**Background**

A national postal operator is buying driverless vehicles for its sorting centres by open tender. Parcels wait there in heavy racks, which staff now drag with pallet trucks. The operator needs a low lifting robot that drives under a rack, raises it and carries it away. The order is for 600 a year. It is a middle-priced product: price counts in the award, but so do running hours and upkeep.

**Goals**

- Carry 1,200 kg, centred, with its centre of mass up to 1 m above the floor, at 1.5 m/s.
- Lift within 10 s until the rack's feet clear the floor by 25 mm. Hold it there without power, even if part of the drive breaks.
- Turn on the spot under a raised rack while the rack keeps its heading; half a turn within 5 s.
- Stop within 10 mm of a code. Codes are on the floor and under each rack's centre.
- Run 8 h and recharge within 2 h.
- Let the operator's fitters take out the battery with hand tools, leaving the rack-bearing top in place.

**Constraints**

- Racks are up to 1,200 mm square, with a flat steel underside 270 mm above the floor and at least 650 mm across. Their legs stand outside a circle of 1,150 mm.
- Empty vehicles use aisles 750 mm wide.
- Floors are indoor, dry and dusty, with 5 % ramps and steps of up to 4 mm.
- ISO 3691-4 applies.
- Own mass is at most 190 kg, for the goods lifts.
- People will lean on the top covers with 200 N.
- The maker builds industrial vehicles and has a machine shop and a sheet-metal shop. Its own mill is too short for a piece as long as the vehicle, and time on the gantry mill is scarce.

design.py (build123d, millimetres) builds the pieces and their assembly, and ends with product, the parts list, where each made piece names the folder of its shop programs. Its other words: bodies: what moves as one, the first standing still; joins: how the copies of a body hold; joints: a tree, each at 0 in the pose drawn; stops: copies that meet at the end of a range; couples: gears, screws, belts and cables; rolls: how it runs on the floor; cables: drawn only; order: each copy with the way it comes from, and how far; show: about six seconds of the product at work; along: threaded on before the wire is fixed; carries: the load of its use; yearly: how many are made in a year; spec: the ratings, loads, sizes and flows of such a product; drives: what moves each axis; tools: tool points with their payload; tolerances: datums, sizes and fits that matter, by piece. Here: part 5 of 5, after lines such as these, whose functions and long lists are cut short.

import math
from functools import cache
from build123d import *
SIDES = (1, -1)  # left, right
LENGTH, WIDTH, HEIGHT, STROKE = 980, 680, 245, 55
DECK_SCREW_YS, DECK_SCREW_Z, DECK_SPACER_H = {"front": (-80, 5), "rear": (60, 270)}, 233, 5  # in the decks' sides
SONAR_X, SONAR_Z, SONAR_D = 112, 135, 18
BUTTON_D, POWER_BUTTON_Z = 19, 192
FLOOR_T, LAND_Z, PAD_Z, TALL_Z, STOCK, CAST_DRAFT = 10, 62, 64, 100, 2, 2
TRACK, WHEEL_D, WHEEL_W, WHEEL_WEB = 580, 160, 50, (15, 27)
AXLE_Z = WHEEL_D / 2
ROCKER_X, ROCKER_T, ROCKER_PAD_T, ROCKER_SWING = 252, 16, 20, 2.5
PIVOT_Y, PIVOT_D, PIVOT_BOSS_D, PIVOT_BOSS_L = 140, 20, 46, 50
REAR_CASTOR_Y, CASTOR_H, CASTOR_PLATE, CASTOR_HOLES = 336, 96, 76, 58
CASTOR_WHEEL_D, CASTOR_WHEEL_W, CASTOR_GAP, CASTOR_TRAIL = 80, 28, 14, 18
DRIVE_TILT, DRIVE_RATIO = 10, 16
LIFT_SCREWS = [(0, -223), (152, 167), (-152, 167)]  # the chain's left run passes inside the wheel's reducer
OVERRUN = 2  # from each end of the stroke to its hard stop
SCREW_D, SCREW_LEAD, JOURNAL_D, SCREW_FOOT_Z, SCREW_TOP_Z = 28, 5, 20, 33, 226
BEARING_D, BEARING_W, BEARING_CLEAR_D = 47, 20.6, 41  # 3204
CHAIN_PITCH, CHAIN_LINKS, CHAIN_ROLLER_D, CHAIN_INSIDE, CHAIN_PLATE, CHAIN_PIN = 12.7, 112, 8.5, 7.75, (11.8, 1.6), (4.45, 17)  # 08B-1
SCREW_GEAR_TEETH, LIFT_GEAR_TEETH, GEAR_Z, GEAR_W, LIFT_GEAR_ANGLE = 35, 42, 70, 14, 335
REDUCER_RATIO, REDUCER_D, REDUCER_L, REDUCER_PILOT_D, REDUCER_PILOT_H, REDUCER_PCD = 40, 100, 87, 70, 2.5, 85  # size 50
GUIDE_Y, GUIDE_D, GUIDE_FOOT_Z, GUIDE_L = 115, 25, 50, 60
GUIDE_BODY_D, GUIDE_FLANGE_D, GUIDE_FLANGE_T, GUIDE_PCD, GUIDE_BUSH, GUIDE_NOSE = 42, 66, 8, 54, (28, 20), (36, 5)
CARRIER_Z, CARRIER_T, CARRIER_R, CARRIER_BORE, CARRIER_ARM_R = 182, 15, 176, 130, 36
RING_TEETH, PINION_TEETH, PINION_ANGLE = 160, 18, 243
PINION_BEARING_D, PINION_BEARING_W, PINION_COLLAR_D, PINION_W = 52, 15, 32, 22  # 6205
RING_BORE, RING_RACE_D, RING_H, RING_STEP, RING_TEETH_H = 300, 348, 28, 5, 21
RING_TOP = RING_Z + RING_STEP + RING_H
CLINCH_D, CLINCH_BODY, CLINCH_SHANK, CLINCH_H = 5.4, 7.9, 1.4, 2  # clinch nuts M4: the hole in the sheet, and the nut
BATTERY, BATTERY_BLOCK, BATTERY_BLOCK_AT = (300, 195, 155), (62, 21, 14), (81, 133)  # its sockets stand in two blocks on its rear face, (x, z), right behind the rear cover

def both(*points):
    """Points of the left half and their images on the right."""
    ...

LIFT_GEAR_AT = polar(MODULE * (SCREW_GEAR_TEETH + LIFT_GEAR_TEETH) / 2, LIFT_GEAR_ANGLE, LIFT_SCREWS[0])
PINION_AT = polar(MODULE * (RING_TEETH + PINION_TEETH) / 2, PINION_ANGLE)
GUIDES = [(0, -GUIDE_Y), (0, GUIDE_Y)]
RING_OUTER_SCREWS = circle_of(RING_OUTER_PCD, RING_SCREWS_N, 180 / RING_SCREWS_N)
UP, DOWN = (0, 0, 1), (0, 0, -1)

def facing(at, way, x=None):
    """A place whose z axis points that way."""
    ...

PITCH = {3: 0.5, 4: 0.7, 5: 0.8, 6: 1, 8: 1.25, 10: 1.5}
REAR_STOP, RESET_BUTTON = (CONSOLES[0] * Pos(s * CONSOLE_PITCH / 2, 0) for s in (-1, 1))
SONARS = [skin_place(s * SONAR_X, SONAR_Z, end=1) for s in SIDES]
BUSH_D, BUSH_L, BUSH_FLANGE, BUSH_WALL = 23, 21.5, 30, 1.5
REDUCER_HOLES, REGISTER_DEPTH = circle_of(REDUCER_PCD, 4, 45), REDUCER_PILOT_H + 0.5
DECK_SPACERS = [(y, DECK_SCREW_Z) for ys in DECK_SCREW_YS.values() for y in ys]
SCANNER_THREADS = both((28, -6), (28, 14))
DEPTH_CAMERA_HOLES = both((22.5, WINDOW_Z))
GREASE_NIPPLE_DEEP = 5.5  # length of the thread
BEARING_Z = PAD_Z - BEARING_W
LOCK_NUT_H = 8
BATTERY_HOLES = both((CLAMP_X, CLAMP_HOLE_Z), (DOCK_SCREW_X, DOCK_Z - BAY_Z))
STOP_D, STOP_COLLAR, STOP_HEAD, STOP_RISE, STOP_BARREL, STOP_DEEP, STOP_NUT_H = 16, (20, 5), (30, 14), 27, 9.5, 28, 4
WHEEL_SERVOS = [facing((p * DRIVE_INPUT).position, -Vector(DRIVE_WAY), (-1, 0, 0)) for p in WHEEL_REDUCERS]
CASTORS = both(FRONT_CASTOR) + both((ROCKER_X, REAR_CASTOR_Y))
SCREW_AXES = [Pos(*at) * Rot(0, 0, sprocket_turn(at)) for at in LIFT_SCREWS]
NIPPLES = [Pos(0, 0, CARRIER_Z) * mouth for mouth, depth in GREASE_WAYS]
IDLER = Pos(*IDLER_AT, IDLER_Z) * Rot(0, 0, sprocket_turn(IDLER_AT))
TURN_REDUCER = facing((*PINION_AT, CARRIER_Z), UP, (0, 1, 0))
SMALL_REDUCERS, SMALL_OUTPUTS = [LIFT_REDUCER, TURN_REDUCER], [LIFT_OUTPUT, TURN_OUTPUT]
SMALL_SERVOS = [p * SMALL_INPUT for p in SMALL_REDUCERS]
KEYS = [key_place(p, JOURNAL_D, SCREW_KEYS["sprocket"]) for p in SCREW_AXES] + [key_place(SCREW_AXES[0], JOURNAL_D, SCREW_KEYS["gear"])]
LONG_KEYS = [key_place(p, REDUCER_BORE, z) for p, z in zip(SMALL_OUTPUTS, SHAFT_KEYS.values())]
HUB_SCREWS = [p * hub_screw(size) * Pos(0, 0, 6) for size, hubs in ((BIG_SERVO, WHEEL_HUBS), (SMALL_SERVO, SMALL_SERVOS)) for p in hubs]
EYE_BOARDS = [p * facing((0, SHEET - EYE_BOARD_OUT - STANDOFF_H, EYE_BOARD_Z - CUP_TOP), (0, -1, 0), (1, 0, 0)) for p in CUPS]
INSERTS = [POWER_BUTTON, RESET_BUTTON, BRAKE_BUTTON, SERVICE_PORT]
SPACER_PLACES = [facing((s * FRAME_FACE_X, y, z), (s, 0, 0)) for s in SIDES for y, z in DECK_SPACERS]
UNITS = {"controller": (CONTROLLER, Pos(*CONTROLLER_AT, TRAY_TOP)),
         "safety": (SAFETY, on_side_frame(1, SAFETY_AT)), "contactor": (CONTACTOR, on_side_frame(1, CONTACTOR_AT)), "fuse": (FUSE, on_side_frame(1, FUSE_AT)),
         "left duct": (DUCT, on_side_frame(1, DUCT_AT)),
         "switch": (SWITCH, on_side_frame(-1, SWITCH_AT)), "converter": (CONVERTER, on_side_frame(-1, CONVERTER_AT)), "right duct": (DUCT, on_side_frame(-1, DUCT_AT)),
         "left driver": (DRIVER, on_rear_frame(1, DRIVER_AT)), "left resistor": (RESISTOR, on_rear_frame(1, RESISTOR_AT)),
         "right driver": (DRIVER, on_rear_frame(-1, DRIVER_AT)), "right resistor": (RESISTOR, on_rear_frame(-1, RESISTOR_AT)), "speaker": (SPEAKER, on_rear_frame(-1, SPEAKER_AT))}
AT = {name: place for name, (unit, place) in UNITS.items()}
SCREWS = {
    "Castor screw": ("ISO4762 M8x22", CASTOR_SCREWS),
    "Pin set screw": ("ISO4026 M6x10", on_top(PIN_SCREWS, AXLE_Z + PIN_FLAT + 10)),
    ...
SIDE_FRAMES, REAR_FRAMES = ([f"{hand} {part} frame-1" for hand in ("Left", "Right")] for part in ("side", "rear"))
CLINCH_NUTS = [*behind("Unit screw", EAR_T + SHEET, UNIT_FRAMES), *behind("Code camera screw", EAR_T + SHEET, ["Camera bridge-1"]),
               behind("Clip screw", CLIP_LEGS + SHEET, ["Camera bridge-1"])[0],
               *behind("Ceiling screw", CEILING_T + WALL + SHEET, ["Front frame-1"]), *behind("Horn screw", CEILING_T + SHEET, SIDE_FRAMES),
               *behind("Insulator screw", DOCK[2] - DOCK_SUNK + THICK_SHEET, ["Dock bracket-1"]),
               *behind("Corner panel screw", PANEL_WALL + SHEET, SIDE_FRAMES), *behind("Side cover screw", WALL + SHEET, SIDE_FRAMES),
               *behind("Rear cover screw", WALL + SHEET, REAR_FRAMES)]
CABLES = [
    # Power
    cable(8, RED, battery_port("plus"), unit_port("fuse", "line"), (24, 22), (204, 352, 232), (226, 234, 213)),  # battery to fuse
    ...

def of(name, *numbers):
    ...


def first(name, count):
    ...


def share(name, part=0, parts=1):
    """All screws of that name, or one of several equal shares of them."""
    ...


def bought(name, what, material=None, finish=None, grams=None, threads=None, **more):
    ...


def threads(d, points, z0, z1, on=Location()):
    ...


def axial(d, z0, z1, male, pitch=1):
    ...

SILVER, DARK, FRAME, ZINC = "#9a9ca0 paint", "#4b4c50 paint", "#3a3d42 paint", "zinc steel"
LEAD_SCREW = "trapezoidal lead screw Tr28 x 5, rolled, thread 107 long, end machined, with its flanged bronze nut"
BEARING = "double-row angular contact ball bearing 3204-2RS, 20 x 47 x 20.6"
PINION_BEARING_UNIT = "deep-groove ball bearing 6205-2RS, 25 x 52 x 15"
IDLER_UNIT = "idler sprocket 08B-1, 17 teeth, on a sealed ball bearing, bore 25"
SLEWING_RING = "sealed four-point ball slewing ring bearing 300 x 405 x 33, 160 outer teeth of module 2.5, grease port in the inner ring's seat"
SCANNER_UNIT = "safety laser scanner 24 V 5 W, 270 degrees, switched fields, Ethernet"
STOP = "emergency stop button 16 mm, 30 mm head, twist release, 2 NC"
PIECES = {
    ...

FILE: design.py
    **bought("Circlip", "shaft circlip DIN 471 20 x 1.2, groove 19 x 1.3", "spring steel", "blackened steel", 1.3, flexible=True),
    **bought("Rubber stop", "rubber buffer 18 x 10 with M6 stud", "rubber", "black rubber", 8, axial(6, 0, -10, True)),
    **bought("Screw bearing outer ring", BEARING, "bearing steel", "bright steel", 100), **bought("Screw bearing inner ring", BEARING, "bearing steel", "bright steel", 60),
    **bought("Pinion bearing outer ring", PINION_BEARING_UNIT, "bearing steel", "bright steel", 85),
    **bought("Pinion bearing inner ring", PINION_BEARING_UNIT, "bearing steel", "bright steel", 45),
    **bought("Lead screw", LEAD_SCREW, "steel C45", "bright steel", 640, axial(JOURNAL_D, SCREW_FOOT_Z, BEARING_Z + 1.5, True)),
    **bought("Lead nut", LEAD_SCREW, "phosphor bronze", "bronze", 430),
    **bought("Lock nut", "self-locking slotted bearing nut M20 x 1, 32 x 8", "steel", ZINC, 28, axial(JOURNAL_D, 0, LOCK_NUT_H, False)),
    **bought("Sprocket", "sprocket 08B-1, 17 teeth, hardened, hub 52 x 28, bore 20, keyway", "steel C45", "blackened steel", 480),
    **bought("Chain", f"roller chain 08B-1, {CHAIN_LINKS} links with a connecting link, lubricated for life, 18 kN", "steel", "grey steel", 997),
    **bought("Idler hub", IDLER_UNIT, "bearing steel", "bright steel", 30), **bought("Idler sprocket", IDLER_UNIT, "steel C45", "blackened steel", 160),
    **bought("Idler circlip", "shaft circlip DIN 471 25 x 1.2, groove 23.9 x 1.3", "spring steel", "blackened steel", 1.9, flexible=True),
    **bought("Pinion shim", "shim ring DIN 988 25 x 35 x 0.5", "steel", "bright steel", 1.8),
    **bought("Grease nipple", "grease nipple M6, DIN 71412 A, straight", ZINC, ZINC, 3.1, axial(6, -GREASE_NIPPLE_DEEP, 0, True)),
    **bought("Cable clip", "nylon P-clip 10 mm, 10 wide, M4, black", "PA6", "black plastic", 0.85, flexible=True),
    **bought("Tension washer", "thick washer DIN 7349 8.4 x 21 x 4", "steel", ZINC, 9), **bought("Post washer", "ISO7089 M8"),
    **bought("Key", "parallel key DIN6885 A 6 x 6 x 22, steel C45", "steel C45", "bright steel", 5),
    **bought("Long key", "parallel key DIN6885 A 8 x 7 x 63, steel C45", "steel C45", "bright steel", 27),
    **bought("Dowel", "ISO2338 6x20"), **bought("Standoff", "STANDOFF M3x8"), **bought("Contact nut", "ISO4032 M8"), **bought("Sensor nut", "ISO4035 M8x1"),
    **bought("Clinch nut", f"self-locking clinch nut M4, hardened, for a {CLINCH_D} hole", "steel", ZINC, 0.7, axial(4, CLINCH_H, -CLINCH_SHANK, False, PITCH[4])),
    **bought("Deck spacer", f"self-locking clinch spacer M4 x {DECK_SPACER_H}, hardened, for a {CLINCH_D} hole", "steel", ZINC, 1.5, axial(4, DECK_SPACER_H, -CLINCH_SHANK, False, PITCH[4])),
    **bought("Magnet", "MAGNET 12x12"),
    **bought("Slewing ring inner ring", SLEWING_RING, "alloy steel 42CrMo4", "grey steel", 5000),
    **bought("Slewing ring gear ring", SLEWING_RING, "alloy steel 42CrMo4", "grey steel", 6200, threads(8, RING_OUTER_SCREWS, RING_STEP + RING_H, RING_STEP + RING_H - 20)),
    **bought("Code camera", "code reading camera 3 W with ring light, Ethernet, powered over it (PoE, IEEE 802.3af)", "aluminium", "#1d1e20 paint", 110),
    **bought("Proximity sensor", "inductive proximity sensor M8 x 1, range 2 mm, 24 V NPN", "stainless steel", "nickel", 15, axial(8, -1, -40, True)),
    **bought("Laser scanner", SCANNER_UNIT, "aluminium", "#1a1a1c paint", 330, threads(4, SCANNER_THREADS, 0, 10)),
    **bought("Laser scanner window", SCANNER_UNIT, "PC", "#141416 plastic", 120),
    **bought("Depth camera", "binocular RGB-D camera 5 V 3 W, USB 3", "aluminium", "#1d1e20 paint", 80, threads(4, both((DEPTH_CAMERA_HOLES[0][0], 0)), 0, 8)),
    **bought("Navigation controller", "fanless navigation computer 24 V 25 W with inertial sensor, CAN, Wi-Fi, Bluetooth and 4G", "aluminium", "#5a6f8c paint", 650),
    **bought("Safety controller", "programmable two-channel safety controller 24 V 6 W, with safe speed inputs, field switching and delayed outputs", "PA6", "#e6c619 plastic", 380),
    **bought("Main contactor", "DC contactor 48 V 150 A with precharge, coil 24 V 2 W with diode", "PA6", "black plastic", 400),
    **bought("Main fuse", "fuse holder with 100 A fuse and 10 A tap fuse, 58 V", "PA6", "#b02a22 plastic", 90),
    **bought("Network switch", "five-port Ethernet switch 24 V 2 W with booster and two PoE ports (IEEE 802.3af)", "aluminium", "#5a6f8c paint", 300),
    **bought("Converter", "DC-DC converter 48 V to 24 V, 120 W", "aluminium", "aluminium", 350),
    **bought("Servo driver", "two-axis servo driver 48 V, 30 A rated and 70 A peak an axis, 20 A brake chopper, CAN, safe stop 1, safe torque off, brake outputs", "aluminium", "#27292c paint", 850),
    **bought("Dump resistor", "aluminium-clad braking resistor 3.9 ohm 100 W, 2.5 kJ in a pulse", "aluminium", "#c9a94a paint", 130),
    **bought("Speaker", "voice unit with speaker 24 V 3 W", "ABS", "black plastic", 110),
    **bought("Cable duct", "slotted cable duct 34 x 36, 190 long", "PVC", "grey plastic", 45), **bought("Duct lid", "snap-on lid for a duct 34 wide, 190 long", "PVC", "grey plastic", 15),
    **bought("Antenna", "self-adhesive flat antenna, Wi-Fi and 4G", "ABS", "black plastic", 15),
    **bought("Battery", "lithium iron phosphate battery 48 V 40 Ah in a steel case, with protection board, thermistors, isolator and switched charging port", "steel", "#274b73 paint", 18000,
             threads(6, BATTERY_HOLES, -BATTERY[1], 12 - BATTERY[1], Location(Plane.XZ))),
    **bought("Ring terminal", "ring terminal 10 mm2, M8", "copper", "tin", 8),
    **bought("Emergency stop button", STOP, "PA6", "black plastic", 5, axial(STOP_D, -STOP_BARREL, -0.5, True)), **bought("Emergency stop button head", STOP, "PA6", "red plastic", 6),
    **bought("Stop button nut", STOP, "PA6", "grey plastic", 1.5, axial(STOP_D, -5.9, -2, False)), **bought("Stop button contacts", STOP, "PA6", "grey plastic", 5),
    **bought("Push button", "panel push button 19 mm, 24 V, lit", "stainless steel", "stainless steel", 20, axial(BUTTON_D, 0, -18, True)),
    **bought("Service port", "capped panel Ethernet socket 19 mm", "PA6", "black plastic", 15, axial(BUTTON_D, 0, -16, True)),
    **bought("Panel nut", "panel nut M19 x 1", "brass", "nickel", 3, axial(BUTTON_D, 0, 3, False)),
    **bought("Ultrasonic sensor", "ultrasonic safety sensor M18, 24 V, flanged", "PA6", "black plastic", 18, axial(SONAR_D, 0, -14, True)),
    **bought("Ultrasonic sensor nut", "fixing ring M18 x 1", "PA6", "black plastic", 1.5, axial(SONAR_D, 0, 3, False)),
    **bought("Contact edge", "safety contact edge 11 x 12 on a self-adhesive rail, 780 long", "rubber EPDM", "black rubber", 130),
    **{name: {"bought": code} for name, (code, places) in SCREWS.items()},
}

HANDS = (("left", 1), ("right", 2))
CASTOR_NAMES = ("front left", "front right", "rear left", "rear right")
SCREW_NAMES = ("front screw", "left screw", "right screw")

BODIES = {"chassis": ["Chassis-1"]}
for k, (hand, n) in enumerate(HANDS):
    BODIES[f"{hand} rocker"] = [f"Rocker-{n}", f"Wheel reducer-{n}", f"Wheel servo stator-{n}", f"Castor plate-{n + 2}", *of("Rocker bush", 2 * n - 1, 2 * n),
                                *share("Reducer screw", k, 2), *share("Wheel servo screw", k, 2), *share("Castor screw", k + 2, 4)]
    BODIES[f"{hand} wheel"] = [f"Wheel reducer output-{n}", f"Wheel centre-{n}", f"Tyre-{n}", *share("Wheel screw", k, 2)]
    BODIES[f"{hand} rotor"] = [f"Wheel servo rotor-{n}", f"Wheel reducer input-{n}", f"Hub set screw-{n}"]
for n, name in enumerate(CASTOR_NAMES, 1):
    BODIES[f"{name} fork"], BODIES[f"{name} castor"] = [f"Castor fork-{n}"], [f"Castor wheels-{n}"]
for n, name in enumerate(SCREW_NAMES, 1):
    BODIES[name] = [f"{piece}-{n}" for piece in ("Lead screw", "Screw bearing inner ring", "Sprocket", "Key", "Lock nut")] + (["Screw gear-1", "Key-4"] if n == 1 else [f"Sprocket spacer-{n - 1}"])

BODIES.update({
    "idler": ["Idler sprocket-1"],
    "lift gear": ["Axis reducer output-1", "Lift gear shaft-1", "Lift gear-1", "Long key-1", "End cap-1", "Cap screw-1"],
    "lift rotor": ["Axis servo rotor-1", "Axis reducer input-1", "Hub set screw-3"],
    "carrier": ["Carrier-1", *first("Lead nut", 3), *first("Nut sleeve", 3), *first("Guide sleeve", 2), *first("Guide bush", 4), "Slewing ring inner ring-1", *of("Dowel", 3, 4),
                "Axis reducer-2", "Axis servo stator-2", "Pinion bearing outer ring-1", "Pinion guard-1", "Proximity sensor-3", "Sensor nut-5", *share("Small servo screw", 1, 2),
                *first("Grease nipple", 4), *first("Screw cover", 3),
                *[c for name in ("Nut screw", "Sleeve screw", "Guide screw", "Platter reducer screw", "Guard screw", "Ring screw") for c in share(name)]],
    "pinion": ["Axis reducer output-2", "Platter pinion-1", "Pinion bearing inner ring-1", "Pinion shim-1", "Long key-2", "End cap-2", "Cap screw-2"],
    "platter rotor": ["Axis servo rotor-2", "Axis reducer input-2", "Hub set screw-4"],
    "platter": ["Platter-1", "Slewing ring gear ring-1", *first("Platter facing", 4), "Centre rim-1", "Centre window-1", *share("Platter screw"), *share("Rim screw")],
})


def hinge(name, on, place, moves=None, **more):
    return {"name": name, "type": "hinge", "on": on, "moves": moves or name, "at": list(place.position), "axis": list(place.z_axis.direction), **more}


ACROSS = (1, 0, 0)
JOINTS = [{"name": "lift", "type": "slide", "on": "chassis", "moves": "carrier", "at": [0, 0, CARRIER_Z], "axis": list(UP), "range": [-OVERRUN, STROKE + OVERRUN]},
          hinge("platter", "carrier", Pos(0, 0, RING_TOP)), hinge("pinion", "carrier", TURN_REDUCER), hinge("platter rotor", "carrier", SMALL_SERVOS[1]),
          *[hinge(name, "chassis", p * Pos(0, 0, PAD_Z)) for name, p in zip(SCREW_NAMES, SCREW_AXES)], hinge("idler", "chassis", IDLER),
          hinge("lift gear", "chassis", Pos(*LIFT_GEAR_AT, GEAR_Z)), hinge("lift rotor", "chassis", SMALL_SERVOS[0])]
for s, (hand, n) in zip(SIDES, HANDS):  # nothing holds a rocker: it balances its wheel against its castor on the floor
    JOINTS += [hinge(f"{hand} rocker", "chassis", facing((s * ROCKER_X, PIVOT_Y, AXLE_Z), ACROSS), range=[-ROCKER_SWING, ROCKER_SWING], holds_by="load"),
               hinge(f"{hand} wheel", f"{hand} rocker", facing((s * TRACK / 2, 0, AXLE_Z), ACROSS)), hinge(f"{hand} rotor", f"{hand} rocker", WHEEL_SERVOS[n - 1])]
for name, (x, y), on in zip(CASTOR_NAMES, CASTORS, ("chassis", "chassis", "left rocker", "right rocker")):
    JOINTS += [hinge(f"{name} fork", on, Pos(x, y, CASTOR_H)), hinge(f"{name} castor", f"{name} fork", facing((x, y + CASTOR_TRAIL, CASTOR_WHEEL_D / 2), ACROSS))]

COUPLES = [*[{"follows": f"{hand} rotor", "drive": f"{hand} wheel", "ratio": DRIVE_RATIO, "between": [f"Wheel reducer input-{n}", f"Wheel reducer output-{n}"], "unit": True} for hand, n in HANDS],
           {"follows": "front screw", "drive": "lift", "ratio": -360 / SCREW_LEAD, "between": ["Lead screw-1", "Lead nut-1"], "unit": True},
           *[{"follows": SCREW_NAMES[n - 1], "drive": "front screw", "between": [f"Sprocket-{n}", "Sprocket-1"], "belt": "Chain-1"} for n in (2, 3)],
           {"follows": "idler", "drive": "front screw", "between": ["Idler sprocket-1", "Sprocket-1"], "belt": "Chain-1", "crossed": True},
           {"follows": "lift gear", "drive": "front screw", "ratio": -SCREW_GEAR_TEETH / LIFT_GEAR_TEETH, "between": ["Lift gear-1", "Screw gear-1"]},
           {"follows": "lift rotor", "drive": "lift gear", "ratio": REDUCER_RATIO, "between": ["Axis reducer input-1", "Axis reducer output-1"], "unit": True},
           {"follows": "pinion", "drive": "platter", "ratio": -RING_TEETH / PINION_TEETH, "between": ["Platter pinion-1", "Slewing ring gear ring-1"]},
           {"follows": "platter rotor", "drive": "pinion", "ratio": REDUCER_RATIO, "between": ["Axis reducer input-2", "Axis reducer output-2"], "unit": True}]

JOINS = [*[[f"Rocker bush-{n}", f"Rocker-{(n + 1) // 2}", "press"] for n in range(1, 5)], *[[f"Guide bush-{n}", f"Guide sleeve-{(n + 1) // 2}", "press"] for n in range(1, 5)],
         *[[f"Circlip-{n}", f"Rocker pin-{n}", "snap"] for n in (1, 2)], ["Idler circlip-1", "Idler stud-1", "snap"],
         *[[f"Dowel-{n}", "Chassis-1" if n < 3 else "Carrier-1", "press"] for n in range(1, 5)],
         *[[f"Standoff-{n}", f"Eye bracket-{(n + 1) // 2}" if n < 5 else "Front frame-1", "press"] for n in range(1, 9)],
         *[[f"Clinch nut-{n}", frame, "press"] for n, (frame, place) in enumerate(CLINCH_NUTS, 1)],
         *[[f"Deck spacer-{n + 1}", SIDE_FRAMES[n // len(DECK_SPACERS)], "press"] for n in range(len(SPACER_PLACES))], *[[f"Duct lid-{n}", f"Cable duct-{n}", "snap"] for n in (1, 2)],
         *[[c, "Front deck-1", "glue"] for c in first("Deck rib", 4) + first("Magnet", 2)], *[[c, "Carrier-1", "glue"] for c in first("Screw cover", 3)],
         *[[c, "Platter-1", "glue"] for c in first("Platter facing", 4)], ["Centre window-1", "Centre rim-1", "glue"],
         *[[c, "Fascia-1", "glue"] for c in ("Mask-1", "Left corner panel-1", "Right corner panel-1", "Contact edge-1")],
         *[[c, "Mask-1", "glue"] for c in ("Left eye lens-1", "Right eye lens-1", "Camera bezel-1")], ["Camera window-1", "Camera bezel-1", "glue"],
         ["Contact edge-2", "Rear cover-1", "glue"], *[[c, "Rear deck-1", "glue"] for c in first("Antenna", 2)]]


def step(copies, way=None, travel=None):
    copies = [copies] if isinstance(copies, str) else copies
    return {"put": copies, **({"from": [round(v, 4) + 0 for v in way], "travel": travel} if way is not None else {})}


def out_of(place):
    return place.z_axis.direction


def screw_in(name, part=0, parts=1):
    """Screws that share an axis, from the side of their heads."""
    code, places = SCREWS[name]
    return step(share(name, part, parts), out_of(places[part * len(places) // parts]), int(code.split("x")[1]) + 4)


def group(name, steps, way, travel):
    return [{"group": name, "steps": steps}, step("@" + name, way, travel)]


def with_nuts(frame):
    """A frame, and its clinch nuts side by side."""
    sides = {}
    for n, (holder, place) in enumerate(CLINCH_NUTS, 1):
        if holder == frame:
            sides.setdefault(tuple(round(v) for v in out_of(place)), []).append(f"Clinch nut-{n}")
    return [step(frame), *[step(nuts, way, 5) for way, nuts in sides.items()]]


def unit_steps(key, copy):
    return [step(copy, out_of(AT[key]), 30), screw_in("Unit screw", list(UNITS).index(key), len(UNITS))]


def gearmotor(size, n, servo, screw):
    """The servo's shaft goes into the reducer's keyed hub."""
    hub = n - 1 + 2 * (size == "Axis")
    return [step([f"{size} reducer-{n}", f"{size} reducer output-{n}", f"{size} reducer input-{n}"]),
            step([f"{size} servo stator-{n}", f"{size} servo rotor-{n}"], -out_of(servo), 50), screw_in(screw, n - 1, 2),
            step(f"Hub set screw-{hub + 1}", out_of(HUB_SCREWS[hub]), 45)]


def geared_shaft(n, name, steps):
    """It is pushed through the reducer's hollow shaft, and the cap draws it tight."""
    way = out_of(SMALL_OUTPUTS[n - 1])
    return [*group(name, steps, way, 130), step(f"End cap-{n}", -way, 10), screw_in("Cap screw", n - 1, 2)]


def key_in(name, n):
    return step(f"{name}-{n}", out_of({"Key": KEYS, "Long key": LONG_KEYS}[name][n - 1]), 8)


def castor(n):
    return step([f"Castor plate-{n}", f"Castor fork-{n}", f"Castor wheels-{n}"], DOWN, 90)


FRONT, REAR = (0, -1, 0), (0, 1, 0)
ORDER = [step("Chassis-1"), step(first("Rubber stop", 4), UP, 30), step(of("Dowel", 1, 2), UP, 20)]
for k, (s, (hand, n)) in enumerate(zip(SIDES, HANDS)):
    outward, inward, eye = (s, 0, 0), (-s, 0, 0), out_of(EYE_BOARDS[k])
    ORDER += [castor(n), *group(f"{hand} eye bracket", [step(f"Eye bracket-{n}"), step(of("Standoff", 2 * n - 1, 2 * n), -eye, 12)], UP, 30), screw_in("Castor screw", k, 4)]
    ORDER += group(f"{hand} drive unit", [
        step(f"Rocker-{n}"), step(f"Rocker bush-{2 * n - 1}", (1, 0, 0), 30), step(f"Rocker bush-{2 * n}", (-1, 0, 0), 30), castor(n + 2), screw_in("Castor screw", k + 2, 4),
        *group(f"{hand} gearmotor", gearmotor("Wheel", n, WHEEL_SERVOS[k], "Wheel servo screw"), inward, 70), screw_in("Reducer screw", k, 2),
        step([f"Wheel centre-{n}", f"Tyre-{n}"], outward, 50), screw_in("Wheel screw", k, 2)], UP, 130)
    ORDER += [step(f"Rocker pin-{n}", outward, 110), step(f"Circlip-{n}", inward, 8), screw_in("Pin set screw", k, 2)]
ORDER += [*[step([f"Screw bearing outer ring-{n}", f"Screw bearing inner ring-{n}"], UP, 40) for n in (1, 2, 3)], step(first("Bearing retainer", 3), UP, 20), screw_in("Retainer screw")]
for n, name in enumerate(SCREW_NAMES, 1):
    under_sprocket = [key_in("Key", 4), step("Screw gear-1", DOWN, 70)] if n == 1 else [step(f"Sprocket spacer-{n - 1}", DOWN, 70)]
    ORDER += group(name, [step([f"Lead screw-{n}", f"Lead nut-{n}"]), step(f"Nut sleeve-{n}", UP, 70), screw_in("Nut screw", n - 1, 3),
                          key_in("Key", n), step(f"Sprocket-{n}", DOWN, 95), *under_sprocket], UP, 80)
# With the chain closed and tight, each nut is turned by hand to a gauge on its bearing retainer; it locks itself there, and waits for the carrier.
ORDER += [step(first("Lock nut", 3), DOWN, 20),
          *group("tensioner", [step("Idler stud-1"), step(["Idler hub-1", "Idler sprocket-1"], UP, 30), step("Idler circlip-1", UP, 8)], UP, 20),
          step("Tension washer-1", DOWN, 20), screw_in("Tension screw"), step(first("Chain track", 3), UP, 20), screw_in("Track screw"), {"put": ["Chain-1"], "in_place": "wound"},
          step(first("Guide post", 2), UP, 70), step(first("Post washer", 2), DOWN, 15), screw_in("Post screw"),
          *group("lift drive", [*gearmotor("Axis", 1, SMALL_SERVOS[0], "Small servo screw"), step("Lift motor bridge-1", DOWN, 50), screw_in("Lift reducer screw"),
                                *geared_shaft(1, "gear shaft", [step("Lift gear shaft-1"), key_in("Long key", 1), step("Lift gear-1", UP, 130)])], UP, 170), screw_in("Bridge screw"),
          *group("cameras", [*with_nuts("Camera bridge-1"), step("Code camera-1", UP, 20), screw_in("Code camera screw", 0, 2), step("Code camera-2", DOWN, 110), screw_in("Code camera screw", 1, 2),
                             step("Cable clip-1", REAR, 15), screw_in("Clip screw", 0, 3),
                             step(of("Proximity sensor", 1, 2), REAR, 50), step(of("Sensor nut", 1, 2), REAR, 32), step(of("Sensor nut", 3, 4), FRONT, 18)], UP, 170),
          screw_in("Camera bridge screw"), step(of("Cable clip", 2, 3), UP, 15), screw_in("Clip screw", 1, 3), screw_in("Clip screw", 2, 3),
          *group("carrier", [step("Carrier-1"), step(of("Dowel", 3, 4), UP, 20), step("Proximity sensor-3", DOWN, 25), step("Sensor nut-5", DOWN, 35),
                             *[entry for n in (1, 2) for entry in group(f"guide {n}", [step(f"Guide sleeve-{n}"), step(f"Guide bush-{2 * n}", UP, 70), step(f"Guide bush-{2 * n - 1}", DOWN, 30)], UP, 100)],
                             screw_in("Guide screw"), *group("platter drive", gearmotor("Axis", 2, SMALL_SERVOS[1], "Small servo screw"), DOWN, 50),
                             *geared_shaft(2, "pinion shaft", [step("Platter pinion-1"), step(["Pinion bearing outer ring-1", "Pinion bearing inner ring-1"], DOWN, 120),
                                                               step("Pinion shim-1", DOWN, 120), key_in("Long key", 2)]),
                             screw_in("Platter reducer screw"), *[step(f"Grease nipple-{n}", out_of(place), 10) for n, place in enumerate(NIPPLES, 1)]],
                 UP, 130),
          screw_in("Sleeve screw"), step(first("Screw cover", 3), UP, 40), step(first("Stop cap", 2), UP, 10), screw_in("Stop cap screw"),
          step(["Slewing ring inner ring-1", "Slewing ring gear ring-1"], UP, 50), screw_in("Ring screw"), step("Pinion guard-1", UP, 35), screw_in("Guard screw"),
          {"group": "front frame", "steps": [*with_nuts("Front frame-1"), step(of("Standoff", 5, 6, 7, 8), DOWN, 12)]},
          {"put": ["@front frame"], "path": [[0, 0, 4], [0, -100, 0]]}, screw_in("Tray screw"),  # its nuts pass over the pads
          *unit_steps("controller", "Navigation controller-1"), step("Distribution board-1", UP, 20), screw_in("Board screw", 1, 2),
          *group("sensor shelf", [step("Sensor shelf-1"), screw_in("Levelling screw"), step(["Laser scanner-1", "Laser scanner window-1"], UP, 20), screw_in("Scanner screw"),
                                  step("Depth camera-1", FRONT, 20), screw_in("Depth camera screw")], UP, 170), screw_in("Shelf screw")]
for k, (s, (hand, n)) in enumerate(zip(SIDES, HANDS)):
    title = hand.capitalize()
    hung = {1: [("safety", "Safety controller-1"), ("contactor", "Main contactor-1"), ("fuse", "Main fuse-1")], -1: [("switch", "Network switch-1"), ("converter", "Converter-1")]}[s]
    low = [(f"{hand} resistor", f"Dump resistor-{n}")] + [("speaker", "Speaker-1")] * (s < 0)
    ORDER += [step(f"Eye light board-{n}", out_of(EYE_BOARDS[k]), 20), screw_in("Board screw", k, 4),
              *group(f"{hand} rear frame", [*with_nuts(f"{title} rear frame-1"), *[entry for unit in low for entry in unit_steps(*unit)]], UP, 80), screw_in("Rear frame screw", k, 2),
              *unit_steps(f"{hand} driver", f"Servo driver-{n}"),
              *group(f"{hand} side frame", [*with_nuts(f"{title} side frame-1"), step(of("Deck spacer", *range(4 * k + 1, 4 * k + 5)), (s, 0, 0), 5),
                                           *[entry for unit in (*hung, (f"{hand} duct", f"Cable duct-{n}")) for entry in unit_steps(*unit)],
                                           step(f"Duct lid-{n}", (-s, 0, 0), 10)], (s, 0, 0), 90),
              screw_in("Side frame screw", k, 2)]
# All that follows the platter comes off again with the platter lowered and in place.
ORDER += [*group("platter", [step("Platter-1"), step("Centre rim-1", DOWN, 20), screw_in("Rim screw"), step("Centre window-1", UP, 20)], UP, 30),
          screw_in("Platter screw"), step(first("Platter facing", 4), UP, 10),
          *group("front cover", [
              step("Fascia-1"), *group("mask", [step("Mask-1"), step(["Left eye lens-1", "Right eye lens-1"], REAR, 20), step("Camera bezel-1", REAR, 15), step("Camera window-1", REAR, 10)], FRONT, 60),
              *[entry for s, (hand, n) in zip(SIDES, HANDS) for entry in (
                  step(f"{hand.capitalize()} corner panel-1", (-0.8 * s, 0.6, 0), 30), step([f"Emergency stop button-{n}", f"Emergency stop button head-{n}"], (s, 0, 0), 70),
                  step(f"Stop button nut-{n}", (-s, 0, 0), 15), step(f"Stop button contacts-{n}", (-s, 0, 0), 10))],
              step(first("Cover bracket", 2), REAR, 30), screw_in("Fascia screw"), step("Contact edge-1", FRONT, 30)], UP, 220),
          screw_in("Bracket screw"), screw_in("Corner panel screw", 0, 2), screw_in("Corner panel screw", 1, 2),
          step("Slot liner-1", UP, 80), step("Slot ceiling-1", UP, 30), screw_in("Ceiling screw"), screw_in("Horn screw"),
          step("Left side cover-1", (1, 0, 0), 30), screw_in("Side cover screw", 0, 2), step("Right side cover-1", (-1, 0, 0), 30), screw_in("Side cover screw", 1, 2),
          *group("front deck", [step("Front deck-1"), step(first("Deck rib", 4) + first("Magnet", 2), DOWN, 20)], UP, 30),
          *group("rear deck", [step("Rear deck-1"), step(first("Antenna", 2), DOWN, 20)], UP, 30), *[screw_in("Deck screw", k, 4) for k in range(4)],
          *group("battery", [
              step("Battery-1"), *group("dock", [
                  *with_nuts("Dock bracket-1"), *group("contacts", [step("Dock insulator-1"), step(first("Charging contact", 2), REAR, 40), step(of("Contact nut", 1, 2), FRONT, 25)], REAR, 30),
                  screw_in("Insulator screw"), step(first("Ring terminal", 2), FRONT, 12), step(of("Contact nut", 3, 4), FRONT, 10)], REAR, 30), screw_in("Dock screw")], REAR, 280),
          step(first("Battery clamp", 2), REAR, 40), screw_in("Battery screw"), screw_in("Bay screw"),
          *group("rear cover", [
              step("Rear cover-1"), step(["Emergency stop button-3", "Emergency stop button head-3"], out_of(REAR_STOP), 40), step("Stop button nut-3", -out_of(REAR_STOP), 15),
              step("Stop button contacts-3", -out_of(REAR_STOP), 10),
              *[entry for copy, nut, p in zip([*first("Push button", 3), "Service port-1", *first("Ultrasonic sensor", 2)], first("Panel nut", 4) + first("Ultrasonic sensor nut", 2), INSERTS + SONARS)
                for entry in (step(copy, out_of(p), 30), step(nut, -out_of(p), 25))],
              step("Contact edge-2", REAR, 30)], REAR, 170), screw_in("Rear cover screw")]

PAYLOAD_KG = 1200
product = {
    "name": "Heavy-load lifting mobile robot",
    "yearly": 600,
    "pieces": PIECES, "bodies": BODIES, "joins": JOINS, "joints": JOINTS, "couples": COUPLES, "cables": CABLES, "order": ORDER,
    "stops": [{"joint": "lift", "at": -OVERRUN, "between": ["Guide sleeve-1", "Chassis-1"]}, {"joint": "lift", "at": STROKE + OVERRUN, "between": ["Guide sleeve-1", "Stop cap-1"]},
              *[{"joint": f"{hand} rocker", "at": way * ROCKER_SWING, "between": [f"Rocker-{n}", f"Rubber stop-{2 * n - (way > 0)}"]} for hand, n in HANDS for way in SIDES]],
    # Wheels: 3.2 N m x 16 x 0.9; with 1200 kg they climb sills of 5 at most. Platter: 1.91 N m x 40 x 160 / 18 x 0.88.
    # Lift: 1.91 N m x 40 x 35 / 42 x 0.88, through the chain (0.95) and the screws (0.36), is its peak of 24 kN; the payload takes half of that.
    "drives": [*[{"joint": f"{hand} wheel", "by": [f"Wheel servo stator-{n}", f"Wheel servo rotor-{n}"], "rated": 46, "peak": 115, "speed": 1080, "brake": True} for hand, n in HANDS],
               {"joint": "lift", "by": ["Axis servo stator-1", "Axis servo rotor-1"], "rated": 17500, "peak": 24000, "speed": 7.5, "brake": True},
               {"joint": "platter", "by": ["Axis servo stator-2", "Axis servo rotor-2"], "rated": 600, "peak": 850, "speed": 50, "brake": True}],
    "tolerances": {"Chassis": {"features": [*[{"at": [x, y, PAD_Z - 10], "d": BEARING_D, "size": "H7"} for x, y in LIFT_SCREWS],
                                            *[{"at": [x, y, TALL_Z - 20], "d": GUIDE_D, "size": "H7"} for x, y in GUIDES]]},
                   "Carrier": {"features": [{"at": [*PINION_AT, z], "d": d, "size": "H7"} for z, d in ((CARRIER_T - 5, PINION_BEARING_D), (REGISTER_DEPTH / 2, REDUCER_PILOT_D))]},
                   "Guide sleeve": {"features": [{"at": [0, 0, GUIDE_L / 2], "d": GUIDE_BUSH[0], "size": "H7"}]},
                   "Rocker": {"features": [{"at": [0, PIVOT_Y, 0], "d": BUSH_D, "size": "H7"}]}},
    "tools": [{"on": "Platter-1", "at": [0, 0, HEIGHT], "payload_kg": PAYLOAD_KG}],
    "rolls": {"along": list(FRONT), "wheels": [*[[f"{hand} wheel", f"Tyre-{n}"] for hand, n in HANDS], *[[f"{name} castor", f"Castor wheels-{n}"] for n, name in enumerate(CASTOR_NAMES, 1)]]},
    "carries": [{"on": first("Platter facing", 4), "newtons": round(PAYLOAD_KG * 9.81)}],
    "show": [{"light": True, "seconds": 0.3}, {"move": {"roll": 500}, "seconds": 1.2}, {"move": {"lift": STROKE}, "seconds": 1.4}, {"move": {"platter": 180}, "seconds": 1.4},
             {"move": {"roll": 0}, "seconds": 1.2}, {"move": {"lift": 0}, "seconds": 1}],
    "spec": {"size": [WIDTH, LENGTH, HEIGHT], "grams": 170000, "volts": 48, "watts": 210, "run_hours": 8},
}
